**Background**

A rental firm hires out transport equipment to electronics plants, for weeks or months at a time. It needs a driverless mobile robot with a lifting roller deck, to carry boxes between conveyor stations along aisles that people also use. Units go from customer to customer, are loaded roughly and are repaired where they stand.

**Goals**

- Carry one box of 600 × 400 mm, either way round, of up to 150 kg, anywhere on the deck.
- Exchange boxes on either side with stations whose roller tops lie 500 to 540 mm above the floor, with a deck that rises 60 mm in all. Coming to height and taking a box aboard may last 15 s.
- Travel at 1.1 m/s or more with a full load.
- Work eight hours on one charge, at an average draw of 180 W.
- Let wheels, battery and the whole lifting deck be changed on site with hand tools and a hoist.

**Constraints**

- Size at most 950 × 910 mm, and 650 mm high when lowered. It must turn round in a 1,300 mm aisle.
- Mass at most 230 kg empty, for the delivery van's tail lift.
- Sealed indoor concrete floors with steps of up to 5 mm.
- Withstand 1,000 N from a box running against whatever retains it, 300 N from a person leaning on the top edge, and 500 N on either end of the chassis.
- The firm's 48 V charging stations press wide flat brushes against a vehicle's flank, 82 and 142 mm above the floor.
- ISO 3691-4 for driverless trucks applies.
- 200 units a year. This is a mid-priced product: cost counts, but a unit out of service costs the firm more.
- The maker has a general machine-building shop with sheet-metal work, welding, machining, coating and assembly. Suppliers provide castings, forgings, mouldings, extrusions, springs, drives and electronics.

## Design

**What an off-centre box does**

The box weighs 1,471 N and may stand anywhere. With 750 mm between the guide rails and 668 mm between the end stops, its centre can lie (750 − 400)/2 = 175 mm off along the robot or (668 − 400)/2 = 134 mm off across it, depending on which way round it stands. That eccentricity, as well as the weight, sizes the lift and frame. With a robot of about 204 kg, the running gear moves and stops 354 kg.

**Turning in the aisle**

The robot drives along the line and passes boxes out sideways, so it need not turn into a station. Steered wheels would need room to swing and two more drives. Two driven wheels on the middle axis, with four castors, turn it about its own centre. The 856 × 820 mm deck then sweeps a 1,170 mm circle.

**Keeping the driven wheels down**

Six wheels on a rigid frame would leave a driven wheel hanging over a hollow. Each driven wheel therefore shares a rocker with a front castor. The pivot stands 190 mm ahead of the wheel, far enough forward to resist pitching in a stop. The rocker swings 2.5° each way, or 190 × sin 2.5° = 8.3 mm at the wheel.

So far forward, the pivot gives the castor most of the load. A spring on the rocker's tail returns grip to the wheel: 10.7 N/mm × 30 mm = 321 N. I estimate at least 640 N on each loaded wheel. A stop at 1.2 m/s² needs 354 × 1.2 = 425 N, hence a friction of 425/(2 × 640) = 0.33.

A 400 W servo with a 20:1 gearbox gives 1.27 × 20 × 0.9 = 22.9 N·m, or 286 N at each 160 mm wheel. At 150 rpm the robot runs at 1.26 m/s. The wheel's axle has its own two 6205 bearings, so the gearbox passes torque and carries no wheel load.

**A frame open to the service bays**

A closed box frame would bury battery and electronics. I use a 6 mm base plate, four 30 mm posts and a 6 mm top plate, with covers that carry little.

The wheel openings weaken the base. A rear castor with 950 N on it, up to 311 mm behind the middle when its wheel trails backward, could put up to 295 N·m on a half-plate 209 mm wide, before the load on the posts relieves it: 295,000/(209 × 6²/6) = 235 MPa, the yield of S235. A 4 mm web between each side's posts, with a gusset to the castor's bridge, takes most of that moment instead. Even with all of it, the web would see 295,000/(4 × 66²/6) = 102 MPa.

**Sixty millimetres of lift**

A scissor starts too flat. With 500 mm arms and a 40 mm rise, its actuator would push about 2,100 × 500/40 = 26 kN. One central screw would leave the sideways moment to the guides. Two ball screws 510 mm apart turn it into 1,471 × 0.134/0.51 = 386 N more on one of them. They stand midway between rollers, where their 26 mm caps have 4.5 mm on each side.

The lengthwise moment, 257 N·m, goes to four 20 mm posts in paired polymer bushes 56 mm apart: 257/(4 × 0.056) = 1,150 N at each bush. With a friction of 0.15, eight bushes add 1,380 N to about 2,100 N of deck and box. The drive is rated at 4,000 N.

Two toothed belts from one braked servo keep the screws in step. The motor is larger than the lift needs, but shares its type with the wheels; its driver limits the force. Stroke is 60 mm at 12.5 mm/s.

**Rollers and end stops**

Eight 50 mm rollers at 85 mm pitch keep at least four under a 400 mm box. With a quarter of the load at mid-span, a tube sees 368 × 740/4/2,690 = 25 MPa. One 5 N·m gear motor drives them all through ribbed belts, pushing with 5/0.025 = 200 N, or 14% of the box's weight. Separate motorised rollers would spread the drive, but need more electronics.

A gate at each side rises 26 mm above the rollers and sinks 10 mm below them. A worm motor turns a crank of 18 mm throw. At both dead centres the gate's weight asks no torque of it.

**Seeing people and stopping**

One scanner would leave the far end of the robot unseen. Two sit in an open slot between the chassis tiers, front and rear. A bought safety controller reads them, the bumpers, the stop buttons and the wheel encoders. It commands the wired stop directly; the navigation computer is not in that path.

**Charge and moving leads**

A 48 V, 30 Ah lithium iron phosphate battery would have to charge, with a fifth left, after 1,440 × 0.8/180 = 6.4 h. Castors, wheel motors and rear scanner leave no room for a larger bay, so the battery has denser nickel-manganese-cobalt cells: 130 of 18 Wh, 13 in series and ten abreast, give 50 Ah and 2,340 Wh. Laid across the robot at 22 mm pitch, they have 11 × 5 × 3 = 165 places in the case, of which the grip takes 18. I allow 16 kg for the whole pack, 9 kg of it cells. It feeds the drives, and a converter makes 24 V. Contacts on each flank match the stations' brushes, and each side has its own relay, so the side facing the aisle stays dead. Three cables cross to the deck in a free loop inside one of the bellows.

**Making two hundred a year**

Press tools would not pay at this volume, so covers and brackets are laser-cut and folded, mostly from 1.5 to 3 mm steel. This asks for constant thickness, open bends and common radii. Pins, sockets and bearing seats are turned. The lift plates are 12 mm aluminium, with guide and screw seats routed in one set-up.

Welding distorts the deck frame, so its four guide-post seats are milled to one plane afterwards. Slotted shims take up its width at the rollers.

**Assembly and repair**

Rockers, castors and posts go on the base first, then battery and electronics, the upper tier, the lift, the deck and its rollers. Covers close it last.

Four M10 screws, reached through plugged holes in the deck, free lift and deck as one hoistable unit, once its leads are unplugged. One outside screw frees a wheel cover. The battery draws out at the rear once the end cover, scanner, service bracket and battery stops are off.

**Check against the brief**

- **Box and payload:** the sizes fit both ways round. The strength figures are calculated; the whole structure is to be load-tested.
- **Station height:** met, 489 to 549 mm for stations at 500 to 540, a rise of 60 mm.
- **Transfer time:** met by calculation: 4.8 s of lift, 1 s each to lower and raise the gate, and 4.5 s of rolling, 11.3 s in all, of the 15 allowed.
- **Speed:** met, 1.26 m/s at the motors' rated torque, against 1.1.
- **Eight hours:** met by calculation. The robot goes to charge with a fifth left, after 2,340 × 0.8/180 = 10.4 h when the battery is new, and 8.3 h once a fifth of its capacity has aged away. The battery's fit, its fire safety and the firm's chargers are to be checked with the supplier.
- **Size:** met, 862 × 820 × 582 mm including the stop buttons, within 950 × 910 × 650, and 1,170 mm to turn in a 1,300 mm aisle.
- **Mass:** met by adding up the pieces, about 204 kg of the 230 allowed, against a first budget of 180 kg; to be weighed.
- **Floor steps:** not shown. The wheel has 8.3 mm of travel for a 5 mm step, but from rest a 75 mm castor climbs it only with a push of √(37.5² − 32.5²)/32.5 = 0.58 of its load, or 0.58 × 950 = 551 N at one rear castor. Whether the wheels grip enough for two at once is to be worked out; if not, the castors must be larger. Grip is also to be worked out and tested on a twisted floor, as a rear castor may lift there.
- **Gate at 1,000 N:** 1,000 × 38/558 = 68 MPa in its cut section, where 6061-T6 yields at 240. Its acetal guides, the guide rails, which also retain the box, the 300 N lean and the 500 N push have no sums yet; all are to be calculated and tested.
- **Charging:** contact heights met, 82 and 142 mm; brush contact to be tested.
- **Site repair:** provided for; to be tried with the firm's fitters.
- **ISO 3691-4:** missed while the deck's path goes unwatched at its own height, as told below; the rest is to be assessed and tested.
- **Cost:** not costed; shop and supplier prices for 200 a year have still to be gathered.

Two weak spots remain. The deck reaches 28 mm beyond the bumpers at the ends and 85 mm beyond the chassis' flanks, which have no bumper along their middle. So an obstacle that exists only at deck height meets the deck first, and the scanners look below it. That could be a person bending down, so before release safety-rated sensors must also watch the deck's path at its own height, in turns too, and stop the robot before the deck arrives. Beside a station their field must narrow, at creeping speed only, or the station's rollers would stop the robot. The sensors' number, places and fields have still to be worked out. This is to be tested at full speed, in turns and at a station. The last roller's axis lies 112.5 mm inside the deck's edge, so a station's first roller must stand well within 200 − 112.5 = 87.5 mm of that edge, where an evenly filled 400 mm box would start to tip. Each customer's stations are to be measured for this. The model doesn't yet have the sensors at deck height.

design.py (build123d, millimetres) builds the pieces and their assembly, and ends with product, the parts list, where each made piece names the folder of its shop programs. Its other words: bodies: what moves as one, the first standing still; joins: how the copies of a body hold; joints: a tree, each at 0 in the pose drawn; stops: copies that meet at the end of a range; loops: pins that close a linkage; couples: gears, screws, belts and cables; rolls: how it runs on the floor; springs: their two ends; cables: drawn only; order: each copy with the way it comes from, and how far; show: about six seconds of the product at work; along: threaded on before the wire is fixed; slings: cloth or cord fast to two bodies; carries: the load of its use; yearly: how many are made in a year; spec: the ratings, loads, sizes and flows of such a product; drives: what moves each axis; tools: tool points with their payload. Part 1 of 6:

FILE: design.py
"""Lifting roller-deck carrier: a differential-drive chassis under a roller conveyor that rises 60 mm.

x is the direction of travel, y the direction of transfer. Covers and frames have their origin on the floor
under the middle of the robot; those that come in pairs are alike and stand half a turn apart.
"""
import math

from build123d import *


CLEAR = {3: 3.4, 4: 4.5, 5: 5.5, 6: 6.6, 8: 9, 10: 11}  # clearance holes; a hole of the screw's own size is tapped
PITCH = {3: 0.5, 4: 0.7, 5: 0.8, 6: 1, 8: 1.25, 10: 1.5}
SKIN, LOW_T, FRAME_T = 1.5, 2, 3  # sheet of the upper covers, of the lower tier, of frames and brackets
CLINCH = {4: (5.4, 7.9, 2), 5: (6.4, 8.7, 2), 6: (8.7, 11, 4)}  # a self-clinching nut's hole, body and height
SUNK = 2.24  # an ISO 10642 head over its thread
SEAM, LEAD_IN, TIGHT = 0.5, 0.5, 0.01  # gap between covers; chamfer at each fit; a k5 journal over its bearing's bore
DOWEL_PLAY, DOWEL_FLOAT = 0.03, 0.5  # a dowel in its hole; the second of a pair along its slot, each way

# Chassis
END_X, FLANK_Y, CORNER_R = 380, 325, 85
BASE_Z, BASE_T = 32, 6
SILL_Z = BASE_Z + BASE_T
SLOT_Z, TIER_Z, TOP_Z, TOP_T = 183, 220, 305, 6  # the scanner slot lies between SLOT_Z and TIER_Z
LID_Z, SHELF_Z, CEILING_Z = SLOT_Z - LOW_T, TIER_Z + SKIN, TOP_Z - TOP_T
CHEEK_X, RECESS_X, RECESS_Y = 232, 196, 307
INSIDE_Y = RECESS_Y - LOW_T
NECK_X, NOSE_X, NOSE_Y = 180, 300, 45
STRAP_W, STRAP_H, STRAP_T, STRAP_X, STRAP_Z = 42, 100, 4, 228, 124
COVER_SCREW_X, COVER_SCREW_Z = 239, (94, 155)
FOOT_Y, FOOT_SCREW_X, FOOT_SCREW_Y = 283, (-160, -115, 115, 160), 292  # side wall's foot
WHEEL_COVER_X = (-112, 186)
ARCH_R, WHEEL_WELL = 92, 156  # room for the wheel's swing in side wall and base
COVER_PINS, COVER_SLIDE = [(x, z) for x in (-100, 112) for z in (60, 160)], 7  # the wheel cover hangs in keyholes
BOSS_D, PIN_NECK = 10, 6
GRILLE, GRILLE_HOLE, GRILLE_RINGS = (-158, 81), 4, ((0, 1), (8, 7), (15.5, 14), (23, 20))
SPEAKER_W, SPEAKER_PITCH, SPEAKER_DEEP = 58, 48, 18
PORT, PORT_FACE, PORT_BODY = (18, 194), (34, 16), (28, 12, 20)
CHARGE_X, CHARGE_W, CHARGE_T = 160, 48, 8
GROOVE_X, GROOVE_W, GROOVE_DEEP = 166, 8, 3.5
CHARGE_SCREW_X, CHARGE_SCREW_Z = 154, (53, 168)
INSERT_D, INSERT_L, INSERT_HOLE = 5, 4, 5.2  # the upper screw goes from behind into a heat-set insert
CONTACT_Z, CONTACT_L, CONTACT_T, CONTACT_PITCH, CONTACT_BUSH = (82, 142), 36, 4, 24, 6  # 0.5 proud of the plate, for the charger's wide flat brushes
CONTACT_LEADS = [(GROOVE_X, z + CONTACT_PITCH / 2) for z in CONTACT_Z]
BUMPER_H, BUMPER_OUT, RAIL_H, RAIL_T = 27, 20, 16, 5
BUMPER_Z = SILL_Z + BUMPER_H / 2
BUMPER_SCREW_X, BUMPER_SCREW_Y, TONGUE_W = 262, (-190, -70, 70, 190), 420
HATCH_W, HATCH_H, HATCH_Z = 100, 32, 86
HATCH_CLEAR, MAGNET_Y = 80, 45.5  # the opening behind it
SCANNER_X, SCANNER_W, SCANNER_Z, HOOD_D, HOOD_TOP, SCANNER_BAY = 342, 60, 130, 52, 212, 96
SCANNER_SCREWS = [(y, 150) for y in (-20, 20)]
SCANNER_PORT, M12_SOCKET, M12_GRIP, M12_PLUG = (10, 145), 10, 8, (15, 36)  # a socket on each side of it, and their straight plugs
BRACKET_W, BRACKET_TOE, BRACKET_SCREWS, BRACKET_DOWELS = 100, 345, [(335, -40), (335, 40)], [(324, -40), (324, 40)]
BRACKET_DOWEL, DOWEL_OUT = (5, 10), 2.5  # the scanner lifts off its dowels with 5.5 to spare under the upper tier
SERVICE_X, SERVICE_Y, SERVICE_TOP, SERVICE_SCREWS = 348, 19, 106, [(366, -40), (366, 40)]  # the switches behind each hatch
RELEASE_BODY, ISOLATOR_BODY, ISOLATOR_STUDS = (24, 24), (32, 28), (-7, 7)
POST_X, POST_Y, POST_D = 150, 262, 30
POSTS = [(x, y) for x in (-POST_X, POST_X) for y in (-POST_Y, POST_Y)]
GIRDER_T, GIRDER_Z, GUSSET_Z, GUSSET_TIP = 4, (122, 188), (112, 178), 162  # the web between a side's posts, and the gusset from its rear post to the castor
BRIDGE_LUG, GUSSET_SCREW_Z = (30, 54, 8), (126, 149)
UPPER_RIM, UPPER_INSET, FLOOR_RIB, FLOOR_RIB_Y = 20, 11, (560, 25), 290  # the upper tier's covers are screwed to its floor from the scanner slot
UPPER_SCREWS = [(x, s * (FLANK_Y - UPPER_INSET)) for x in (135, 268) for s in (-1, 1)] + [(END_X - UPPER_INSET, y) for y in (-130, 130)]
CARRIER_SCREWS = [(x, UPPER_INSET - FLANK_Y) for x in (-85, 85)]
PANEL_W, SCREEN, SCREEN_Z = 196, (96, 54), 261
CARRIER_W, DISPLAY, DISPLAY_STUDS = 240, (130, 68, 16), (116, 52)
STOP_X, BUTTON_Y, BUTTON_Z = 208, 146, 262
STOP_CUP, BUTTON_CUP, CUP_WALL = (54, 24, 16.2), (36, 8, 19.2), 2  # width, depth below the cover's face, hole
LIGHT_X, LIGHT_Y, LIGHT_H, LIGHT_T, LIGHT_EAR = 282, 208, 20, 8, 10
LIGHT_BACK, LIGHT_DEEP, STRIP_T, STRIP_W = 23, 29, 2, 10  # the wall behind each lens, and the LED strip on it
GRIP_W, GRIP_X, GRIP_Z, ANTENNA_X = 212, 325, 280, 352

# Running gear
WHEEL_D, WHEEL_W, WHEEL_Y, TREAD = 160, 40, 293, 8
AXLE_Z = WHEEL_D / 2
CASTOR_X, CASTOR_Y, CASTOR_D, CASTOR_W, CASTOR_GAP, TRAIL = 291, 221, 75, 26, 18, 20
CASTOR_H, CASTOR_PLATE, CASTOR_PLATE_T, CASTOR_PITCH, CASTOR_WELL = 102, 76, 8, 56, 144
BRIDGE_T, BRIDGE_W, BRIDGE_SPAN = 6, 80, 154
PIVOT_X, PIVOT_D, PIVOT_L, PIVOT_PLAY, SWING = 190, 20, 64, 0.8, 2.5  # rocker
ARM_T, ARM_TAIL, ARM_NOSE, ARM_HUB_R, ARM_SHOULDER, TAIL_H = 12, -72, 215, 44, 95, 42
ARM_H = 2 * (CASTOR_H - AXLE_Z)
ARM_Y = CASTOR_Y - ARM_T / 2  # its inner face, where the gearbox seats
SHELF_T, SHELF_ROOT = 10, 150
TUBE_D, BUSH_D, BUSH_L, BUSH_FLANGE = 32, 23, 16.5, 1.5
LUG_T, LUG_W, LUG_GAP = 10, 40, 68
BUFFER_X, BUFFER_D, BUFFER_H = -60, 20, 10
# The pivots stand far forward, so that the loaded robot brakes without pitching. A spring on each rocker's tail, 320 N as fitted, gives the drive wheel back its grip:
# it bears 640 N at least under the rated load, and a stop needs a friction of 0.33 at most.
SPRING_X, SPRING_D, SPRING_WIRE, SPRING_COILS, SPRING_FREE, SPRING_L = -92, 34, 4, 9, 104, 74
SEAT_W, SEAT_T, SEAT_NOTCH = 44, 8, 15
SPRING_Z = AXLE_Z + SEAT_T / 2
STEM_D, STEM_L, SPRING_GUIDE, SPRING_HEAD = 14, 58.8, 24, (37, 5)  # the spring's post
TYRE_RIB, TYRE_PEGS, TYRE_PEG = (148, 12), 12, (8, 5)  # diameter and width; count; diameter and depth
HUB_BEARING = (25, 52, 15)  # 6205
SPIGOT_D, SPIGOT_L, HOUSING_D, HOUSING_FLANGE, HOUSING_FLANGE_T = 58, 4, 60, 84, 8
HUB_SEATS, HOUSING_END, AXLE_START, AXLE_FLANGE, WEB_AT, WEB_T = (17, 53), 68, 11, 72, 82, 8
AXLE_FLANGE_D, WHEEL_PILOT, WHEEL_PCD, RIM_D = 60, 30, 46, 128

# Servo gear motors: flange 60, pilot 50, bolt circle 70, keyed shaft 14
SERVO_W, SERVO_PILOT, SERVO_PCD, SERVO_SHAFT, SERVO_OUT = 60, 50, 70, 14, 35
DRIVE_GEAR_L, LIFT_GEAR_L, STATOR_L, BRAKE_L, ENCODER_L = 78, 64, 76, 30, 22
KEY_W, KEY_L, KEY_AT, KEY_DEEP, KEYWAY_TO = 5, 20, 23, 3, 9.3  # DIN 6885
SERVO_NM, SERVO_RPM, DRIVE_RATIO, LIFT_RATIO, GEAR_YIELD = 1.27, 3000, 20, 10, 0.9

# Lift
STROKE, OVERRUN = 60, 2  # the hard stops lie OVERRUN beyond each end of the stroke, the limit switches half as far
PLATE_W, PLATE_T = 275, 12
PLATE_Z = TOP_Z + PLATE_T
DECK_Z, PLEATS, PLEAT_DEEP, CUFF_T, CUFF_W = 373, 7, 16, 4, 32
LIFT_Y, GUIDE_X, GUIDE_D, GUIDE_Z, GUIDE_L, GUIDE_PLAY = 255, 290, 20, 235, 180, 0.08
SLEEVE_D, SLEEVE_FLANGE, SLEEVE_PCD = 32, 54, 43  # the guide housing
SLEEVE_Z = (GUIDE_Z + STROKE + OVERRUN + BUSH_FLANGE, DECK_Z - OVERRUN - BUSH_FLANGE)  # the flanges of its two bushes are the hard stops
COLLAR_D, COLLAR_T, COLLAR_SUNK, COLLAR_FOOT, FLAG_D, FLAG_T = 32, 10, 5, 22, 48, 4
PAD, PAD_STOCK, PAD_SEAT, PAD_CLAMPS, PAD_CLAMP_D = (96, 60, 10), 12, 64, [(-40, 0), (40, 0)], 7  # two holes in each pad hold the frame down while its seats are milled
SOCKET_D, SOCKET_FLANGE, SOCKET_FLANGE_T, SOCKET_PCD, SOCKET_LID = 32, 60, 8, 46, 6
PLATE_SCREWS = [(x, y) for x in (-205, 205) for y in (180, 300)]
PLATE_DOWELS, PLATE_DOWEL = [(x, 220) for x in (-205, 205)], (6, 16)
ACCESS_D = 20  # over each of the four screws that hold lift and deck on the chassis
CUFF_HOLE = 5  # for the cuffs' M4 screws, which stand far apart
CUFF_LOW = [(x, y) for x in (-402, 402) for y in (161, 384)]
CUFF_HIGH = [(s * x, y) for s in (-1, 1) for x, y in ((350, 161), (330, 384))]
SCREW_D, SCREW_LEAD, SCREW_Z, SCREW_L, JOURNAL_L, DRIVE_END_D, DRIVE_END_L = 16, 5, 321, 130, 35.5, 10, 30.5
SCREW_BEARING = (12, 32, 10)  # 7201, back to back
PULLEY_HUB, PULLEY_L, PULLEY_SET_AT, SCREW_KEY, SCREW_KEY_DEEP, SCREW_KEYWAY_TO = (32, 12), 26, 8, (3, 16), 1.8, 6.4  # DIN 6885
CARTRIDGE_D, CARTRIDGE_FLANGE, CARTRIDGE_FLANGE_T, CARTRIDGE_PCD, CARTRIDGE_Z, SCREW_SPACER_L = 42, 65, 8, 54, 297, 5
NUT_Z, NUT_D, NUT_L, NUT_FLANGE, NUT_FLANGE_T, NUT_PCD = 344, 28, 50, 48, 10, 38  # DIN 69051 flanged nut
NUT_CARRIER_D, NUT_CARRIER_PITCH, NUT_HOLE = 60, 44, 31
CAP_D, CAP_H, CAP_BORE, CAP_DEEP, CAP_FLANGE, CAP_FLANGE_T = 26, 84, 18, 76, 56, 10  # over each ball screw
BELT_PITCH, BELT_W, BELT_TEETH, SMALL_TEETH, LARGE_TEETH, BELT_Z = 5, 9, 140, 20, 40, (266.5, 278.5)  # HTD 5M
SMALL_R, LARGE_R = (n * BELT_PITCH / (2 * math.pi) for n in (SMALL_TEETH, LARGE_TEETH))
BELT_FREE = BELT_TEETH * BELT_PITCH - math.pi * (SMALL_R + LARGE_R)
BELT_SPAN = (BELT_FREE + math.sqrt(BELT_FREE**2 - 8 * (LARGE_R - SMALL_R) ** 2)) / 4
LIFT_MOTOR_X, LIFT_MOTOR_Z = math.sqrt(BELT_SPAN**2 - LIFT_Y**2), 248
HANGER_T, HANGER_SPAN, HANGER_W, HANGER_FOOT = 4, 100, 76, 46
HANGER_SCREWS, TAKE_UP, HANGER_FLOAT = [(x, y) for x in (-76, 76) for y in (-24, 24)], 8, 1.5  # its travel each way, along x and y
HANGER_SLEEVE, HANGER_PLAY = (9, 20), 0.4  # neck and flange
JACK_X, JACK_Z, JACK_LUG, JACK_HOLE = 207, sum(BELT_Z) / 2, (30, 40, 6), 9  # the jack screw pulls in the plane between the belts
WASHER_D, WASHER_T, WASHER_HOLE = 17, 3, 6.4  # DIN 6340, made to bridge a slot
SWITCH_X, SWITCH_W, SWITCH_FOOT, SWITCH_SCREWS, SWITCH_HOLE = 250, 40, 28, [(233, -12), (233, 12)], 10
SWITCH_Z = (GUIDE_Z - FLAG_T - OVERRUN / 2, GUIDE_Z - COLLAR_T + FLAG_T + STROKE + OVERRUN / 2)
SWITCH_NOSE, SWITCH_TAIL, SWITCH_GAP = 14, 26, 2
DECK_CABLE, DECK_CABLE_HOLE, LANES = (-110, 190), 25, {6: 5, 0: 4, -6: 5}  # each cable's place and diameter; the deck's hole lies as far toward +x

# Deck
DECK_X, DECK_Y, DECK_R = 428, 410, 18
FLOOR_Z = DECK_Z + SKIN
JOINT_Z, RIM_Z, LEDGE_Z, WALL_Z = 441, 479, 533, 582
LINER_X, FRAME_X, FRAME_Y, LEDGE_OUT = 402, 380, 375, 424
SKIRT_END_Y = 380
WALL_SCREW_Y, WALL_SCREW_Z = 150, 458
WALL_TABS, WALL_TAB = (-230, 0, 230), (30, 5)  # the liner's tabs, in slots of the side frame
EYE_X, EYE_Y, EYE_Z, EYE_WINDOW, EYE_BODY, EYE_PITCH = 414, (-345, -115, 115, 345), 547.5, (46, 15), (20, 48, 22), 36
GUIDE_RAIL_L, GUIDE_RAIL_H, GUIDE_RAIL_T, GUIDE_RAIL_STUDS = 720, 40, 5, (-300, 0, 300)
POCKET_X, POCKET_Z, POCKET_W, POCKET_H, POCKET_Y = 285, 407, 90, 32, 396
POCKET_SCREWS = [(-35, -7), (-35, 7)]
LINK, LINK_WINDOW, LINK_BODY, LINK_PITCH = (24, 400), (48, 20), (52, 26, 16), 66
DECK_STOP_Y, DECK_STOP_Z = 338, 408
FASCIA_IN, FASCIA_SCREW_X, FASCIA_SCREW_Y = 343, (-300, 0, 300), 384
FASCIA_LIP, FASCIA_NOTCH = 321.5, 322  # beside the gate it runs on to within 3 of the end roller
LIFTING_HOLE, LIFTING_D = (405, 505), 14  # for a shackle, at each end of both side frames
BEAM_T, BEAM_W, BEAM_H, BEAM_RISE, BEAM_RISE_X = 4, 80, 40, 12, 310  # its legs rise between the guide posts
PAD_Z = FLOOR_Z + BEAM_T + PAD[2]
HOOD_L, HOOD_W, HOOD_Z, HOOD_FOOT, HOOD_STUDS = 160, 144, 420, 25, (100, 172)  # over the deck board
DRAIN, DRAIN_D = (405, 60), 8
END_BEAM_Y, END_BEAM_OUT = 353, 400
DUCT_X, DUCT_Y, DUCT_Z, DUCT_D, LEAD_HOLE = 190, 120, 425, 25, 12  # cable ways through the deck's beams
ROLLERS, ROLLER_PITCH, ROLLER_D, ROLLER_WALL, ROLLER_Z, ROLLER_X = 8, 85, 50, 1.5, 464, 377
ROLLER_Y = [(k - (ROLLERS - 1) / 2) * ROLLER_PITCH for k in range(ROLLERS)]
ROLLER_BEARING = (12, 28, 8)  # 6001
HEAD_D, HEAD_L, LIP_L, PLUG_L, STUB_D, STUB_L, STUB_FLATS = 43, 26, 3, 18, 16, 4, 14
SHIM, SHIM_BELOW = (20, 34, 4), 10  # at each capped end, picked from 0.5 to 7.5 thick: it takes up 3 of the welded frame's width and 0.5 of the tube's length
CAP_X, END_FLOAT = ROLLER_X - SHIM[2], 0.4  # a roller's capped end; each bearing's float on its stub, which covers the shims' step of 0.5
BEAD_AT, BEAD_W, BEAD_DEEP, ROLLER_PIN_AT, ROLLER_PIN = 3, 2.8, 1, 11, 3  # from the tube's end
STUB_GROOVE = STUB_L + ROLLER_BEARING[2] + END_FLOAT
GUARD_W, GUARD_H, GUARD_T, GUARD_R, GUARD_WEDGE = 46, 36, 25, 25.5, (3, -11)  # finger guards, 2 to 2.5 clear of the belts
GUARD_Y, GUARD_SCREWS, GUARD_THREAD = [y + ROLLER_PITCH / 2 for y in ROLLER_Y[:-1]], [(-9, 9), (9, 9)], 15
RIB_PITCH, RIB_DEEP, RIB_ROOT, RIB_FIRST, RIBS, TRACKS = 2.34, 2, 0.5, 4, 3, (0, 5)  # ISO 9982 PJ, 40 degrees, and each belt's first groove
ROLLER_MOTOR_X, ROLLER_MOTOR_Z, ROLLER_MOTOR_PCD, ROLLER_MOTOR_BOSS = -340, 407, 44, 32
SADDLE_T, SADDLE_R, SADDLE_TOP, SADDLE_FEET, SADDLE_FOOT, SADDLE_SLOT = 5, 29, 426, (50, 105), 38, 4  # the roller motor's plate
MOTOR_ARM, MOTOR_ARM_X, MOTOR_ARM_Z, MOTOR_ARM_TIP = (30, 12), -320, 395, 45
SADDLE_SCREWS = [(MOTOR_ARM_X, s * ROLLER_PITCH) for s in (-1, 1)]  # each between two rollers
GATE_W, GATE_T, GATE_Y, GATE_TOP, GATE_FOOT, GATE_R, GATE_STROKE = 316, 5, 334, 515, 412, 18, 36
GATE_SLOT_W, GATE_SLOT_TOP, GATE_OVERRUN, GATE_WINDOW = 22, 489, 1, (54, 52, 471)
GATE_STUDS, STUD_NECK = [(-104, 453), (-61, 432), (104, 453)], 18  # they back the gate, and clear the sides of their slots
GATE_GUIDE_X, GATE_GUIDE_Z, GATE_GUIDE_W, GATE_GUIDE_LIP, GATE_PLAY = 61, (379, 453), 30, 4, 0.2  # one long key in the fourth slot guides it
GATE_GUIDE_SCREWS, GATE_GUIDE_HOLE = [(GATE_GUIDE_X, z) for z in (391, 441)], 5.1
NIP_W, NIP_Z, NIP_T, NIP_NOTCH = 340, (440, 474), 5, (20, 449)  # fills the nip between end roller and gate
NIP_Y, NIP_STUDS = GATE_Y - GATE_PLAY - GATE_GUIDE_LIP - NIP_T, GATE_STUDS[::2]
GATE_SENSORS, SENSOR_WINDOW, SENSOR_HOLE = [(-137, 426), (137, 436)], (20, 42, 449), 8.5  # the first sees metal only with the gate up, the second only with it down
CRANK_X, CRANK_Z, CRANK_D, CRANK_T, CRANK_Y, CRANK_PIN, CRANK_RUN_ON, WORM_SHAFT = 20, 412, 48, 8, 342, 6, 6, 6
WORM_SCREWS = [(x, y) for x in (-25, 8) for y in (-9, 9)]

# Electrics, by their middle (x, y) and size (along x, along y, high)
BATTERY_AT, BATTERY = (-175, 0), (250, 266, 133)
BATTERY_BACK = BATTERY_AT[0] - BATTERY[0] / 2
BATTERY_PLUGS = [(y, z) for z in (155, 130) for y in (-115, -90, 90, 115)] + [(-102.5, 142.5)]  # its leads enter two plugs on its back, under the rear cover
BATTERY_HOODS, BATTERY_HOOD = [(y, 142.5) for y in (-102.5, 102.5)], (44, 12)
BATTERY_STOP_Y, BATTERY_STOP_SCREWS = (-95, 95), [(-19, -10), (-19, 10)]
BATTERY_SCREWS = [(BATTERY_AT[0] + x, y) for x in (-14, 14) for y in (-152, 152)]
BAY_X, BAY_W, BAY_T = (140, 306), 284, 5
BAY_Z = SILL_Z + BAY_T
BAY_SCREWS = [(150, 0), (298, 0), (150, 132), (294, -132)]
DRIVERS_AT, DRIVER = [(x, -74) for x in (162, 200, 238)], (32, 104, 74)
CONVERTER_AT, CONVERTER = (180, 74), (64, 100, 36)
CONTACTOR_AT, CONTACTOR = (282, -88), (40, 44, 56)
FUSE_AT, FUSE = (282, -26), (24, 30, 26)
SAFETY_AT, SAFETY, SAFETY_PLUGS = (85, 110), (90, 100, 115), [(x, y) for x in (-28, 0, 28) for y in range(-42, 43, 14)]
RELAYS_AT, RELAY, RELAY_PLUGS = [(95, -167), (-95, 167)], (30, 36, 40), (-12, 0, 12)
COUPLER_AT, COUPLER = (335, 100), (24, 30, 20)
COMPUTER_AT, COMPUTER = (-170, 0), (150, 110, 46)
MODEM_AT, MODEM = (-170, -135), (90, 60, 28)
DRIVER_PLUGS, CONVERTER_PLUGS, CONTACTOR_PLUGS, FUSE_PLUGS, MODEM_PLUGS = (-45, -33, -21, -9, 3, 17, 31, 45), (-30, 30), (-15, 0, 15), (-8, 8), (-18, 0, 18)
COMPUTER_PLUGS, PLUG_H = [(y, z) for z in (13, 33) for y in (-45, -30, -15, 15, 30, 45)], 6  # on both x faces
EAR, EAR_T = 12, 2  # fixing ears at both y ends of each box
BOARD, BOARD_PITCH, BOARD_T, BOARD_UP = (80, 130), (70, 120), 1.6, 8
TERMINALS = [(x, y) for x in (-30, 30) for y in (-45, -27, -9, 9, 27, 45)]  # J1 to J12 of both boards
STOP_BOARD_AT, DECK_BOARD_AT = (260, 73), (0, 0)
RISERS, RISER = [(-30, 0), (210, 0)], (50, 200)  # cable openings in the upper floor

PLATE_Y = DECK_Y - PLATE_W / 2
BORE = ROLLER_D - 2 * ROLLER_WALL
TUBE_L = ROLLER_X + CAP_X - HEAD_L - 2 * LIP_L
FRAME_DUCT = (DUCT_Y, DECK_STOP_Z)
UP, DOWN = (0, 0, 1), (0, 0, -1)
ON = (Align.CENTER, Align.CENTER, Align.MIN)
UNDER = (Align.CENTER, Align.CENTER, Align.MAX)


def plan(z):
    return Plane.XY.offset(z)


def flank(y):
    """Sketches in (x, z); it looks toward -y."""
    return Plane.XZ.offset(-y)


def end(x):
    """Sketches in (y, z); it looks toward +x."""
    return Plane.YZ.offset(x)


def grid(along, across, middle=(0, 0)):
    return [(middle[0] + i * along / 2, middle[1] + j * across / 2) for i in (-1, 1) for j in (-1, 1)]


def circle_of(diameter, count, start=0):
    turns = [math.radians(start + k * 360 / count) for k in range(count)]
    return [(diameter / 2 * math.cos(a), diameter / 2 * math.sin(a)) for a in turns]


def ears(middle, size):
    return [(middle[0], middle[1] + s * (size[1] + EAR) / 2) for s in (-1, 1)]


def both(spots):
    """These places and those half a turn away."""
    return [(s * x, s * y) for s in (1, -1) for x, y in spots]


def bent(plane, points, t, r):
    """Section of a sheet whose one face runs through points, with the metal on their left and bends of inner radius r."""
    face = [Vector(*p) for p in points]
    ways = [(b - a).normalized() for a, b in zip(face, face[1:])]
    lefts = [Vector(-w.Y, w.X) for w in (ways[0], *ways, ways[-1])]
    back = [p + (a + b) * (t / (1 + a.dot(b))) for p, a, b in zip(face, lefts, lefts[1:])]
    with BuildSketch(plane) as section:
        Polygon(*face, *back[::-1], align=None)
        for k in range(1, len(face) - 1):
            outside = ways[k - 1].cross(ways[k]).Z > 0
            fillet(section.vertices().sort_by_distance(face[k])[0], r + t * outside)
            fillet(section.vertices().sort_by_distance(back[k])[0], r + t * (not outside))
    return section.sketch


def rounds(plane, spots, d):
    with BuildSketch(plane) as sketch:
        with Locations(*spots):
            Circle(d / 2)
    return sketch.sketch


def oblongs(plane, spots, w, h, r=0):
    with BuildSketch(plane) as sketch:
        with Locations(*spots):
            RectangleRounded(w, h, r) if r else Rectangle(w, h)
    return sketch.sketch


def between(plane, u0, u1, v0, v1, r=0):
    return oblongs(plane, [((u0 + u1) / 2, (v0 + v1) / 2)], abs(u1 - u0), abs(v1 - v0), r)


def cut(sketch, depth):
    """Takes a sketch out of the piece being built, so deep on both sides of its plane."""
    extrude(sketch, amount=depth, both=True, mode=Mode.SUBTRACT)


def lathe(*corners):
    """Half section about z from corners (diameter, z) or (diameter, z, chamfer)."""
    spots, outline = [Vector(c[0] / 2, c[1]) for c in corners], []
    for k, corner in enumerate(corners):
        if len(corner) == 2:
            outline.append(spots[k])
        else:
            outline += [spots[k] + (spots[j % len(spots)] - spots[k]).normalized() * corner[2] for j in (k - 1, k + 1)]
    with BuildSketch(Plane.XZ) as section:
        Polygon(*outline, align=None)
    return section.sketch


def sleeve(bore, d, length, z=0, edge=LEAD_IN):
    return lathe((bore, z, edge), (d, z, edge), (d, z + length, edge), (bore, z + length, edge))


def tapped(d, z, depth):
    """Corners of a blind tapped hole in the end at z, from its point to its mouth; depth is negative from the top."""
    way, core = math.copysign(1, depth), round(d - PITCH[d] + 0.01, 1)
    floor = z + depth + way * 2.5 * PITCH[d]
    return [(0, floor + way * 0.3 * core), (core, floor), (core, z + depth), (d, z + depth), (d, z)]


def hexagon(plane, across):
    with BuildSketch(plane) as sketch:
        RegularPolygon(across / 2, 6, major_radius=False)
    return sketch.sketch


# Frame

def dowel_seats(plane, pair, d, rotation):
    """For a pair of dowels, and the pair half a turn away: a hole locates the first, and a slot that points at it clocks the second."""
    with BuildSketch(plane) as seats:
        with Locations(*both(pair[:1])):
            Circle((d + DOWEL_PLAY) / 2)
        with Locations(*both(pair[1:])):
            SlotCenterToCenter(2 * DOWEL_FLOAT, d + DOWEL_PLAY, rotation=rotation)
    return seats.sketch


def base_fixings():
    return ears(SAFETY_AT, SAFETY) + [spot for at in RELAYS_AT for spot in ears(at, RELAY)] + ears(COUPLER_AT, COUPLER)


def make_base_plate():
    with BuildPart() as plate:
        with BuildSketch(plan(BASE_Z)) as outline:
            RectangleRounded(2 * END_X, 2 * FLANK_Y, CORNER_R)
            with Locations(*both([(0, FLANK_Y)])):
                Rectangle(2 * RECESS_X, 2 * (FLANK_Y - INSIDE_Y), mode=Mode.SUBTRACT)
                RectangleRounded(WHEEL_WELL, 2 * (FLANK_Y - WHEEL_Y + WHEEL_W / 2 + 3), 3, mode=Mode.SUBTRACT)
                RectangleRounded(2 * ARM_HUB_R, 2 * (FLANK_Y - ARM_Y + 6), 6, mode=Mode.SUBTRACT)
            with Locations(*both([(END_X, 0)])):
                Rectangle(2 * LOW_T, TONGUE_W + 2, mode=Mode.SUBTRACT)
            with Locations(*grid(2 * CASTOR_X, 2 * CASTOR_Y)):
                Circle(CASTOR_WELL / 2, mode=Mode.SUBTRACT)
        extrude(amount=BASE_T)
        top = plan(SILL_Z)
        cut(oblongs(top, [BATTERY_AT], BATTERY[0] - 50, BATTERY[1] - 50, 15), BASE_T)
        cut(between(top, BAY_X[0] + 26, BAY_X[1] - 26, 30 - BAY_W / 2, BAY_W / 2 - 30, 15), BASE_T)
        cut(rounds(top, POSTS, CLEAR[10]), BASE_T)
        cut(rounds(top, [(SPRING_X, s * CASTOR_Y) for s in (-1, 1)], CLEAR[8]), BASE_T)
        cut(rounds(top, [(BUFFER_X, s * CASTOR_Y) for s in (-1, 1)] + BATTERY_SCREWS, 6), BASE_T)
        cut(dowel_seats(top, BRACKET_DOWELS, BRACKET_DOWEL[0], 90), BASE_T)
        cut(rounds(top, base_fixings(), 4), BASE_T)
        cut(rounds(top, both(BRACKET_SCREWS + SERVICE_SCREWS) + BAY_SCREWS + [(BATTERY_BACK + x, stop + y) for stop in BATTERY_STOP_Y for x, y in BATTERY_STOP_SCREWS], 5), BASE_T)
        cut(rounds(top, both([(x, FOOT_SCREW_Y) for x in FOOT_SCREW_X]), CLEAR[5]), BASE_T)
    return plate.part


def make_pivot_lug():
    with BuildPart() as lug:
        with BuildSketch():
            Circle(LUG_W / 2)
            Rectangle(LUG_W, AXLE_Z - SILL_Z, align=(Align.CENTER, Align.MAX))
            Circle(PIVOT_D / 2, mode=Mode.SUBTRACT)
        extrude(amount=LUG_T)
        extrude(rounds(flank(0), [(0, LUG_T / 2)], 5), amount=-LUG_W / 2, mode=Mode.SUBTRACT)  # a set screw keeps the pin from turning
    return lug.part


def make_castor_bridge():
    half, top = BRIDGE_SPAN / 2 + BRIDGE_T, CASTOR_H + BRIDGE_T
    with BuildPart() as bridge:
        extrude(bent(end(0), [(half, SILL_Z), (half, top), (-half, top), (-half, SILL_Z)], BRIDGE_T, 8), amount=BRIDGE_W / 2, both=True)
        cut(rounds(plan(top), grid(CASTOR_PITCH, CASTOR_PITCH), CLEAR[8]), BRIDGE_T)
    return bridge.part


def make_post():
    high = TIER_Z - SILL_Z
    with BuildPart() as post:
        revolve(lathe(*tapped(10, 0, 20), (POST_D, 0, LEAD_IN), (POST_D, high, LEAD_IN), *tapped(10, high, -20)[::-1]), Axis.Z)
    return post.part


def make_post_web():
    """Welded between a side's two posts, above the wheel's hub: it takes the rear castor's moment, which the base plate alone would not bear."""
    half = POST_X - POST_D / 2
    with BuildPart() as web:
        extrude(between(flank(0), -half, half, *GIRDER_Z), amount=GIRDER_T / 2, both=True)
    return web.part


def make_castor_gusset():
    """Welded to the rear post, and screwed to the castor's bridge once the posts stand."""
    (low, high), root, tip = GUSSET_Z, -POST_X - POST_D / 2, -CASTOR_X - BRIDGE_LUG[0] / 2
    with BuildPart() as gusset:
        with BuildSketch(flank(0)) as outline:
            Polygon((root, low), (root, high), (tip, GUSSET_TIP), (tip, low), align=None)
            fillet(outline.vertices().group_by(Axis.X)[0], 6)
        extrude(amount=GIRDER_T / 2, both=True)
        cut(rounds(flank(0), [(-CASTOR_X, z) for z in GUSSET_SCREW_Z], CLEAR[8]), GIRDER_T)
    return gusset.part


def make_bridge_lug():
    (wide, high, t), foot = BRIDGE_LUG, CASTOR_H + BRIDGE_T
    with BuildPart() as lug:
        extrude(between(flank(0), -wide / 2, wide / 2, foot, foot + high), amount=t / 2, both=True)
        cut(rounds(flank(0), [(0, z) for z in GUSSET_SCREW_Z], 8), t)
    return lug.part


def make_post_spacer():
    with BuildPart() as spacer:
        revolve(sleeve(CLEAR[10], 25, CEILING_Z - SHELF_Z), Axis.Z)
    return spacer.part


def make_top_plate():
    top = plan(TOP_Z)
    with BuildPart() as plate:
        extrude(oblongs(top, [(0, 0)], 2 * END_X, 2 * FLANK_Y, CORNER_R), amount=-TOP_T)
        cut(oblongs(top, both([(END_X, 0)]), 2 * (END_X - GRIP_X), GRIP_W, 3), TOP_T)
        cut(rounds(top, grid(2 * GUIDE_X, 2 * LIFT_Y), SLEEVE_FLANGE + 2), TOP_T)
        cut(rounds(top, both([(0, LIFT_Y)]), CARTRIDGE_PCD + 14), TOP_T)
        cut(oblongs(top, grid(220, 2 * DECK_CABLE[1]), 140, 76, 15), TOP_T)  # windows under the lift plates
        cut(rounds(top, POSTS, CLEAR[10]), TOP_T)
        cut(rounds(top, both(PLATE_SCREWS), CLEAR[8]), TOP_T)
        cut(dowel_seats(top, PLATE_DOWELS, PLATE_DOWEL[0], 0), TOP_T)
        for s in (-1, 1):
            cut(between(top, s * (SWITCH_X - SWITCH_FOOT - 3), s * GUIDE_X, s * (LIFT_Y - SWITCH_W / 2 - 2), s * (LIFT_Y + SWITCH_W / 2 + 2), 3), TOP_T)
        cut(rounds(top, [(LIFT_MOTOR_X + x, y) for x, y in HANGER_SCREWS], 6), TOP_T)
    return plate.part


def make_jack_lug():
    """Welded under the top plate."""
    wide, high, t = JACK_LUG
    with BuildPart() as lug:
        with BuildSketch(end(0)) as outline:
            with Locations((0, CEILING_Z)):
                Rectangle(wide, high, align=(Align.CENTER, Align.MAX))
            fillet(outline.vertices().group_by(Axis.Y)[0], 6)
        extrude(amount=t)
        cut(rounds(end(0), [(0, JACK_Z)], JACK_HOLE), t)
    return lug.part


# Rocker and wheel

def make_rocker_arm():
    """Alike above and below the axle, so that it serves both sides."""
    with BuildPart() as arm:
        with BuildSketch() as outline:
            Circle(ARM_HUB_R)
            Rectangle(-ARM_TAIL, TAIL_H, align=(Align.MAX, Align.CENTER))
            Rectangle(ARM_NOSE, ARM_H, align=(Align.MIN, Align.CENTER))
            shoulder, waist = ARM_HUB_R - 10, SHELF_ROOT - 10
            Polygon((0, -shoulder), (ARM_SHOULDER, -shoulder), (waist, -ARM_H / 2), (waist, ARM_H / 2), (ARM_SHOULDER, shoulder), (0, shoulder), align=None)
            fillet(outline.vertices().filter_by_position(Axis.X, -ARM_HUB_R, waist + 1), 10)
        extrude(amount=ARM_T)
        cut(rounds(plan(0), [(0, 0)], SERVO_PILOT), ARM_T)
        cut(rounds(plan(ARM_T), [(0, 0)], SPIGOT_D), SPIGOT_L + SEAM)
        cut(rounds(plan(0), circle_of(SERVO_PCD, 4, 45), CLEAR[5]), ARM_T)
        cut(rounds(plan(0), [(PIVOT_X, 0)], TUBE_D + 0.2), ARM_T)
        cut(oblongs(plan(0), [(ARM_TAIL, 0)], 2 * SEAT_NOTCH, SEAT_T + 0.2), ARM_T)
    return arm.part


def make_spring_seat():
    with BuildPart() as seat:
        extrude(between(plan(0), -SEAT_W / 2, ARM_TAIL + SEAT_NOTCH - SPRING_X, -SEAT_W / 2, SEAT_W / 2, 10), amount=SEAT_T)
        cut(rounds(plan(0), [(0, 0)], STEM_D + 3), SEAT_T)
    return seat.part


def make_spring_post():
    """Its head holds the spring down, and its shoulder ends the wheel's rise. Its screw draws it down on to the base, and so loads the spring."""
    under, (head, high) = SPRING_Z + SPRING_L - SILL_Z, SPRING_HEAD
    with BuildPart() as post:
        revolve(lathe(*tapped(8, 0, 36), (STEM_D, 0, LEAD_IN), (STEM_D, STEM_L), (SPRING_GUIDE, STEM_L, LEAD_IN), (SPRING_GUIDE, under), (head, under), (head, under + high, LEAD_IN), (0, under + high)), Axis.Z)
    return post.part


def make_rocker_spring():
    with BuildPart() as spring:
        Cylinder(SPRING_D / 2, SPRING_L, align=ON)
        Hole(SPRING_D / 2 - SPRING_WIRE)
    return spring.part


def make_pivot_tube():
    with BuildPart() as tube:
        revolve(sleeve(BUSH_D, TUBE_D, PIVOT_L, -PIVOT_L / 2), Axis.Z)
    return tube.part


def make_castor_shelf():
    half, root = BRIDGE_W / 2, SHELF_ROOT - CASTOR_X
    with BuildPart() as shelf:
        with BuildSketch() as outline:
            Polygon((root, -18), (-2 * half, -half), (half, -half), (half, half), (-2 * half, half), (root, 18), align=None)
            fillet(outline.vertices(), 6)
        extrude(amount=SHELF_T)
        cut(rounds(plan(0), grid(CASTOR_PITCH, CASTOR_PITCH), CLEAR[8]), SHELF_T)
    return shelf.part


def make_pivot_pin():
    """The groove takes a DIN 471 circlip 20 x 1.2."""
    grip, d = LUG_GAP + 2 * LUG_T + PIVOT_PLAY, PIVOT_D - 0.04
    with BuildPart() as pin:
        revolve(lathe((0, -4), (25, -4, LEAD_IN), (25, 0), (d, 0), (d, grip), (19, grip), (19, grip + 1.3), (d, grip + 1.3), (d, grip + 4, 1), (0, grip + 4)), Axis.Z)
    return pin.part


def make_hub_housing():
    """The outer rings see a standing load, and slide in their H7 seats."""
    seat, start, flange = HUB_BEARING[1] + 2 * TIGHT, ARM_T - SPIGOT_L, ARM_T + HOUSING_FLANGE_T
    floor, spigot = HUB_SEATS[0] + HUB_BEARING[2], SPIGOT_D - 0.04
    with BuildPart() as housing:
        revolve(lathe((seat, start, LEAD_IN), (spigot, start, LEAD_IN), (spigot, ARM_T), (HOUSING_FLANGE, ARM_T, LEAD_IN), (HOUSING_FLANGE, flange, LEAD_IN),
                      (HOUSING_D, flange), (HOUSING_D, HOUSING_END, LEAD_IN), (seat, HOUSING_END, LEAD_IN), (seat, HUB_SEATS[1]), (46, HUB_SEATS[1]), (46, floor), (seat, floor)), Axis.Z)
        cut(rounds(plan(flange), circle_of(SERVO_PCD, 4, 45), CLEAR[5]), HOUSING_FLANGE_T)
    return housing.part


def make_axle():
    """Hollow for the gearbox's keyed shaft; the groove takes a DIN 471 circlip 25 x 1.2."""
    d, groove, pilot, bore = HUB_BEARING[0] + TIGHT, HUB_SEATS[0], WHEEL_PILOT - 0.04, SERVO_SHAFT + 0.03
    with BuildPart() as axle:
        revolve(lathe((bore, AXLE_START, LEAD_IN), (d, AXLE_START, LEAD_IN), (d, groove - 1.3), (23.9, groove - 1.3), (23.9, groove), (d, groove), (d, HOUSING_END), (31, HOUSING_END),
                      (31, AXLE_FLANGE), (AXLE_FLANGE_D, AXLE_FLANGE, LEAD_IN), (AXLE_FLANGE_D, WEB_AT, LEAD_IN), (pilot, WEB_AT), (pilot, WEB_AT + 6, LEAD_IN), (bore, WEB_AT + 6, LEAD_IN)), Axis.Z)
        cut(between(plan(0), 0, KEYWAY_TO, -KEY_W / 2, KEY_W / 2), 2 * WEB_AT)
        cut(rounds(plan(WEB_AT), circle_of(WHEEL_PCD, 6), 6), WEB_AT - AXLE_FLANGE)
    return axle.part


def tyre_pegs(mode):
    """Blind holes round the core's rib, which the tread fills."""
    (d, deep), r = TYRE_PEG, TYRE_RIB[0] / 2
    for x, y in circle_of(2 * r, TYRE_PEGS, 180 / TYRE_PEGS):
        mouth = Plane((x, y, 0), UP, (x, y, 0))
        revolve(mouth.location * lathe((0, -deep - 0.3 * d), (d, -deep), (d, 0), (0, 0)), Axis(mouth.origin, mouth.z_dir), mode=mode)


def make_wheel_core():
    """The rib holds the tread against side scrub, and the holes in it against the drive's torque."""
    d, half, web, (crest, rib) = WHEEL_D - 2 * TREAD, WHEEL_W / 2, ARM_Y + WEB_AT - WHEEL_Y, TYRE_RIB
    with BuildPart() as core:
        revolve(lathe((WHEEL_PILOT, web, LEAD_IN), (RIM_D, web), (RIM_D, -half, 1), (d, -half), (d, -rib / 2), (crest, -rib / 2), (crest, rib / 2), (d, rib / 2), (d, half),
                      (RIM_D, half, 1), (RIM_D, web + WEB_T), (WHEEL_PILOT, web + WEB_T, LEAD_IN)), Axis.Z)
        cut(rounds(plan(web), circle_of(WHEEL_PCD, 6), CLEAR[6]), WEB_T)
        tyre_pegs(Mode.SUBTRACT)
    return core.part


def make_tyre():
    r, half = WHEEL_D / 2, WHEEL_W / 2
    with BuildPart() as tyre:
        with BuildSketch(Plane.XZ) as section:
            with BuildLine():
                Polyline((r - 1, -half), (r - TREAD, -half), (r - TREAD, half), (r - 1, half))
                ThreePointArc((r - 1, half), (r, 0), (r - 1, -half))
            make_face()
            fillet(section.vertices().group_by(Axis.X)[-1], 1.5)
        revolve(axis=Axis.Z)
        Cylinder(TYRE_RIB[0] / 2, TYRE_RIB[1], mode=Mode.SUBTRACT)
        tyre_pegs(Mode.ADD)
    return tyre.part


# Lower tier

def make_side_wall():
    outline = [(-CHEEK_X, -FLANK_Y), (-RECESS_X, -FLANK_Y), (-RECESS_X, -RECESS_Y), (RECESS_X, -RECESS_Y), (RECESS_X, -FLANK_Y), (CHEEK_X, -FLANK_Y)]
    face, neck = flank(-RECESS_Y), NECK_X - 2
    with BuildPart() as wall:
        extrude(bent(plan(SILL_Z), outline, LOW_T, LOW_T), amount=LID_Z - SILL_Z)
        cut(between(face, -NECK_X, NECK_X, 0, SILL_Z + 3 * LOW_T), LOW_T)  # relief beside the foot
        extrude(bent(end(0), [(-RECESS_Y, TIER_Z - SEAM), (-RECESS_Y, SILL_Z), (-FOOT_Y, SILL_Z)], LOW_T, LOW_T), amount=neck, both=True)
        with BuildSketch(face) as arch:
            with Locations((0, AXLE_Z)):
                Circle(ARCH_R)
                Rectangle(2 * ARCH_R, AXLE_Z, align=(Align.CENTER, Align.MAX))
        cut(arch.sketch, RECESS_Y - FOOT_Y)
        cut(rounds(face, [(GRILLE[0] + x, GRILLE[1] + z) for r, n in GRILLE_RINGS for x, z in circle_of(2 * r, n)], GRILLE_HOLE), LOW_T)
        cut(rounds(face, grid(SPEAKER_PITCH, SPEAKER_PITCH, GRILLE), 3), LOW_T)
        with BuildSketch(face) as keyholes:
            with Locations(*[(x - COVER_SLIDE, z) for x, z in COVER_PINS]):
                Circle(BOSS_D / 2 + SEAM)
                with Locations((COVER_SLIDE / 2, 0)):
                    SlotCenterToCenter(COVER_SLIDE, PIN_NECK + SEAM)
        cut(keyholes.sketch, LOW_T)
        cut(oblongs(face, [PORT], PORT_BODY[0] + 0.4, PORT_BODY[1] + 0.4), LOW_T)
        cut(rounds(face, CONTACT_LEADS, LEAD_HOLE), LOW_T)
        cut(rounds(plan(SILL_Z), [(x, -FOOT_SCREW_Y) for x in FOOT_SCREW_X], CLINCH[5][0]), LOW_T)
    return wall.part


def make_cover_strap():
    with BuildPart() as strap:
        extrude(oblongs(plan(0), [(0, 0)], STRAP_W, STRAP_H, 3), amount=STRAP_T)
        cut(rounds(plan(0), [(COVER_SCREW_X - STRAP_X, z - STRAP_Z) for z in COVER_SCREW_Z], 4), STRAP_T)
    return strap.part


def make_wheel_cover():
    """The charging plate's lower screw locks it; with that out, it slides along the flank and comes off its keyholes."""
    (left, right), corner = WHEEL_COVER_X, 2 * LOW_T + SEAM
    with BuildPart() as cover:
        extrude(bent(plan(SILL_Z + 1), [(left, -RECESS_Y), (left, -FLANK_Y), (right, -FLANK_Y), (right, -RECESS_Y)], LOW_T, LOW_T), amount=SLOT_Z - corner - SILL_Z - 1)
        extrude(bent(end(left + corner), [(-RECESS_Y, SLOT_Z), (-FLANK_Y, SLOT_Z), (-FLANK_Y, AXLE_Z)], LOW_T, LOW_T), amount=right - left - 2 * corner)
        cut(oblongs(flank(-FLANK_Y), [(GROOVE_X, z) for z in CONTACT_Z], 14, CONTACT_PITCH + 16, 5), LOW_T)
        cut(rounds(flank(-FLANK_Y), [(CHARGE_SCREW_X, z) for z in CHARGE_SCREW_Z], CLEAR[4]), LOW_T)
    return cover.part


def weld_boss(length, thread):
    return lathe((0, 0), (BOSS_D, 0), (BOSS_D, length, LEAD_IN), *tapped(4, length, -thread)[::-1])


def make_cover_boss():
    with BuildPart() as boss:
        revolve(weld_boss(FLANK_Y - LOW_T - RECESS_Y, 8), Axis.Z)
    return boss.part


def make_cover_pin():
    neck = FLANK_Y - LOW_T - RECESS_Y
    head = neck + LOW_T + SEAM
    with BuildPart() as pin:
        revolve(lathe((0, 0), (BOSS_D, 0), (BOSS_D, neck), (PIN_NECK, neck), (PIN_NECK, head), (BOSS_D, head), (BOSS_D, head + 2.5, LEAD_IN), (0, head + 2.5)), Axis.Z)
    return pin.part


def make_charging_plate():
    """Sketched as seen from outside, with its back on z = 0."""
    front, low, high = plan(CHARGE_T), SILL_Z + 1, SLOT_Z
    with BuildPart() as plate:
        extrude(between(plan(0), CHARGE_X - CHARGE_W / 2, CHARGE_X + CHARGE_W / 2, low, high, 2), amount=CHARGE_T)
        cut(oblongs(front, [(GROOVE_X, (low + high) / 2)], GROOVE_W, high), GROOVE_DEEP)
        cut(rounds(front, [(GROOVE_X, z - CONTACT_PITCH / 2) for z in CONTACT_Z] + [(CHARGE_SCREW_X, CHARGE_SCREW_Z[0])], CLEAR[4]), CHARGE_T)
        cut(rounds(front, CONTACT_LEADS, CONTACT_BUSH + 0.1), CHARGE_T)  # a brass bush joins lead and contact, so that no plastic lies in that joint
        cut(rounds(front, [(CHARGE_SCREW_X, CHARGE_SCREW_Z[0])], 8), 4)
        upper = (CHARGE_SCREW_X, CHARGE_SCREW_Z[1], 0)
        revolve(Pos(*upper) * lathe((0, INSERT_HOLE + 0.3 * INSERT_D), (INSERT_D, INSERT_HOLE), (INSERT_D, 0), (0, 0)), Axis(upper, UP), mode=Mode.SUBTRACT)
    return plate.part


def make_charging_contact():
    with BuildPart() as contact:
        extrude(oblongs(plan(0), [(0, 0)], GROOVE_W - 0.4, CONTACT_L, 2), amount=CONTACT_T)
        cut(rounds(plan(0), [(0, s * CONTACT_PITCH / 2) for s in (-1, 1)], 4), CONTACT_T)
    return contact.part


def wrap(start, inset=0):
    """The chassis' outline round its +x end, from x = start on one flank to the other."""
    return [(start, inset - FLANK_Y), (END_X - inset, inset - FLANK_Y), (END_X - inset, FLANK_Y - inset), (start, FLANK_Y - inset)]


def make_end_cover():
    """Its tongue bears on the base plate's edge, which takes the bumper's knocks."""
    with BuildPart() as cover:
        extrude(bent(plan(SILL_Z), wrap(CHEEK_X + SEAM), LOW_T, CORNER_R - LOW_T), amount=LID_Z - SILL_Z)
        extrude(between(end(END_X), -TONGUE_W / 2, TONGUE_W / 2, BASE_Z, SILL_Z), amount=-LOW_T)
        cut(rounds(flank(0), [(COVER_SCREW_X, z) for z in COVER_SCREW_Z] + [(BUMPER_SCREW_X, BUMPER_Z)], CLEAR[4]), FLANK_Y)
        cut(rounds(end(END_X), [(y, BUMPER_Z) for y in BUMPER_SCREW_Y], CLEAR[4]), LOW_T)
        cut(rounds(end(END_X), [(0, BUMPER_Z)], 8), LOW_T)  # the bumper's lead
        cut(oblongs(end(END_X), [(0, HATCH_Z)], HATCH_W, HATCH_H, 3), LOW_T)
    return cover.part

def make_end_lid():
    bay, reach = SCANNER_BAY / 2, SCANNER_X + SCANNER_W / 2 + 2
    side = [(reach, bay), (NOSE_X - 10, bay), (NECK_X - 1, RECESS_Y - 8), (NECK_X - 1, RECESS_Y), (RECESS_X, RECESS_Y), (RECESS_X, FLANK_Y), (END_X, FLANK_Y)]
    with BuildPart() as lid:
        with BuildSketch(plan(LID_Z)) as outline:
            Polygon(*[(x, -y) for x, y in side], *side[::-1], align=None)
            fillet(outline.vertices().group_by(Axis.X)[-1], CORNER_R)
            fillet(outline.vertices().filter_by_position(Axis.X, reach - 1, reach + 1), 10)
        extrude(amount=LOW_T, dir=UP)
    return lid.part


def make_hatch():
    with BuildPart() as hatch:
        extrude(oblongs(plan(0), [(0, 0)], HATCH_W - 2, HATCH_H - 2, 2), amount=LOW_T)
    return hatch.part


def make_hatch_frame():
    """Open behind the hatch's lower edge: a push there tips the hatch off its magnets."""
    with BuildPart() as frame:
        extrude(oblongs(plan(0), [(0, 0)], HATCH_W + 24, HATCH_H + 20, 3), amount=LOW_T)
        cut(oblongs(plan(0), [(0, 0)], HATCH_CLEAR, HATCH_H, 3), LOW_T)
        cut(between(plan(0), -HATCH_W / 2, HATCH_W / 2, -HATCH_H / 2, -6, 2), LOW_T)
        cut(rounds(plan(0), both([(MAGNET_Y, 0)]), 6.1), LOW_T)
    return frame.part


def make_scanner_bracket():
    """Two dowels in its foot give the scanner its aim again after it has been off."""
    back = SCANNER_X - SCANNER_W / 2 - FRAME_T
    with BuildPart() as bracket:
        extrude(bent(flank(0), [(back, LID_Z - 12), (back, SILL_Z), (BRACKET_TOE, SILL_Z)], FRAME_T, FRAME_T), amount=BRACKET_W / 2, both=True)
        cut(rounds(end(back), SCANNER_SCREWS, CLEAR[4]), FRAME_T)
        cut(rounds(plan(SILL_Z), BRACKET_SCREWS, CLEAR[5]), FRAME_T)
        cut(rounds(plan(SILL_Z), BRACKET_DOWELS, BRACKET_DOWEL[0] - 2 * TIGHT), FRAME_T)
    return bracket.part


def make_service_bracket():
    """Behind each hatch: a brake release button, and beside it the isolator's toggle in front and the rescue socket at the rear. One finger works each switch."""
    with BuildPart() as bracket:
        extrude(bent(flank(0), [(SERVICE_X, SERVICE_TOP), (SERVICE_X, SILL_Z), (END_X - LOW_T - 3, SILL_Z)], FRAME_T, FRAME_T), amount=BRACKET_W / 2, both=True)
        cut(rounds(end(SERVICE_X), [(s * SERVICE_Y, HATCH_Z) for s in (-1, 1)], BUTTON_CUP[2]), FRAME_T)
        cut(rounds(plan(SILL_Z), SERVICE_SCREWS, CLEAR[5]), FRAME_T)
    return bracket.part


def make_battery_tray():
    """Open at the back, where the battery slides in."""
    long, wide, _ = BATTERY
    lip = BATTERY_BACK + long + LOW_T
    with BuildPart() as tray:
        extrude(bent(flank(0), [(BATTERY_BACK + 4, SILL_Z), (lip, SILL_Z), (lip, SILL_Z + 22)], LOW_T, LOW_T), amount=wide / 2, both=True)
        extrude(oblongs(plan(SILL_Z), [BATTERY_AT], 50, wide + 60, 5), amount=LOW_T)
        cut(rounds(plan(SILL_Z), BATTERY_SCREWS, CLEAR[6]), LOW_T)
    return tray.part


def make_battery_strap():
    """A hoop that the battery slides through."""
    low, side = SILL_Z + LOW_T, BATTERY[1] / 2 + SEAM
    top, toe = low + BATTERY[2] + SEAM, BATTERY[1] / 2 + 30
    with BuildPart() as strap:
        extrude(bent(end(BATTERY_AT[0]), [(-toe, low), (-side, low), (-side, top), (side, top), (side, low), (toe, low)], LOW_T, LOW_T), amount=25, both=True)
        cut(rounds(plan(low), BATTERY_SCREWS, CLEAR[6]), LOW_T)
    return strap.part


def make_battery_stop():
    """Set up against the battery's back in its slots."""
    with BuildPart() as stop:
        extrude(bent(flank(0), [(-32, 0), (0, 0), (0, 25)], FRAME_T, FRAME_T), amount=20, both=True)
        with BuildSketch():
            with Locations(*BATTERY_STOP_SCREWS):
                SlotCenterToCenter(4, CLEAR[5])
        extrude(amount=FRAME_T, mode=Mode.SUBTRACT)
    return stop.part


def bay_fixings():
    return [spot for at in DRIVERS_AT for spot in ears(at, DRIVER)] + ears(CONVERTER_AT, CONVERTER) + ears(CONTACTOR_AT, CONTACTOR) + ears(FUSE_AT, FUSE)


def make_electronics_plate():
    top = plan(BAY_Z)
    with BuildPart() as plate:
        extrude(between(top, *BAY_X, -BAY_W / 2, BAY_W / 2, 6), amount=-BAY_T)
        cut(rounds(top, BAY_SCREWS, CLEAR[5]), BAY_T)
        cut(rounds(top, bay_fixings(), 4), BAY_T)
        cut(rounds(top, grid(*BOARD_PITCH, STOP_BOARD_AT), 4.2), BAY_T)
    return plate.part


def make_stop_board():
    """The 24 V fuses, and six force-guided relays with which the safety controller cuts the wheels' brakes, the lift's brake and the deck's motors, each twice."""
    with BuildPart() as board:
        extrude(oblongs(plan(0), [(0, 0)], *BOARD, 2), amount=BOARD_T)
        cut(rounds(plan(0), grid(*BOARD_PITCH), 3.2), BOARD_T)
    return board.part


# Upper tier

def make_upper_floor():
    top, inset = plan(SHELF_Z), SKIN + SEAM
    with BuildPart() as floor:
        extrude(oblongs(top, [(0, 0)], 2 * (END_X - inset), 2 * (FLANK_Y - inset), CORNER_R - inset), amount=-SKIN)
        cut(rounds(top, both(UPPER_SCREWS + CARRIER_SCREWS), CLEAR[4]), SKIN)
        cut(oblongs(top, [(LIFT_MOTOR_X, 0)], HANGER_SPAN - 10, HANGER_SPAN, 10), SKIN)
        cut(oblongs(top, RISERS, *RISER, 10), SKIN)
        cut(rounds(top, POSTS, CLEAR[10]), SKIN)
        cut(rounds(top, ears(COMPUTER_AT, COMPUTER) + ears(MODEM_AT, MODEM), 4), SKIN)
    return floor.part


def make_floor_rib():
    """Carries the floor's ends, and the walls on them, to the posts."""
    with BuildPart() as rib:
        Box(FLOOR_RIB[0], LOW_T, FLOOR_RIB[1], align=ON)
    return rib.part


def make_neck():
    toe = RECESS_Y - 1
    with BuildPart() as neck:
        extrude(bent(plan(TIER_Z), [(NECK_X, -toe), (NOSE_X, -NOSE_Y), (NOSE_X, NOSE_Y), (NECK_X, toe)], SKIN, 2), amount=SLOT_Z + SEAM - TIER_Z)
    return neck.part
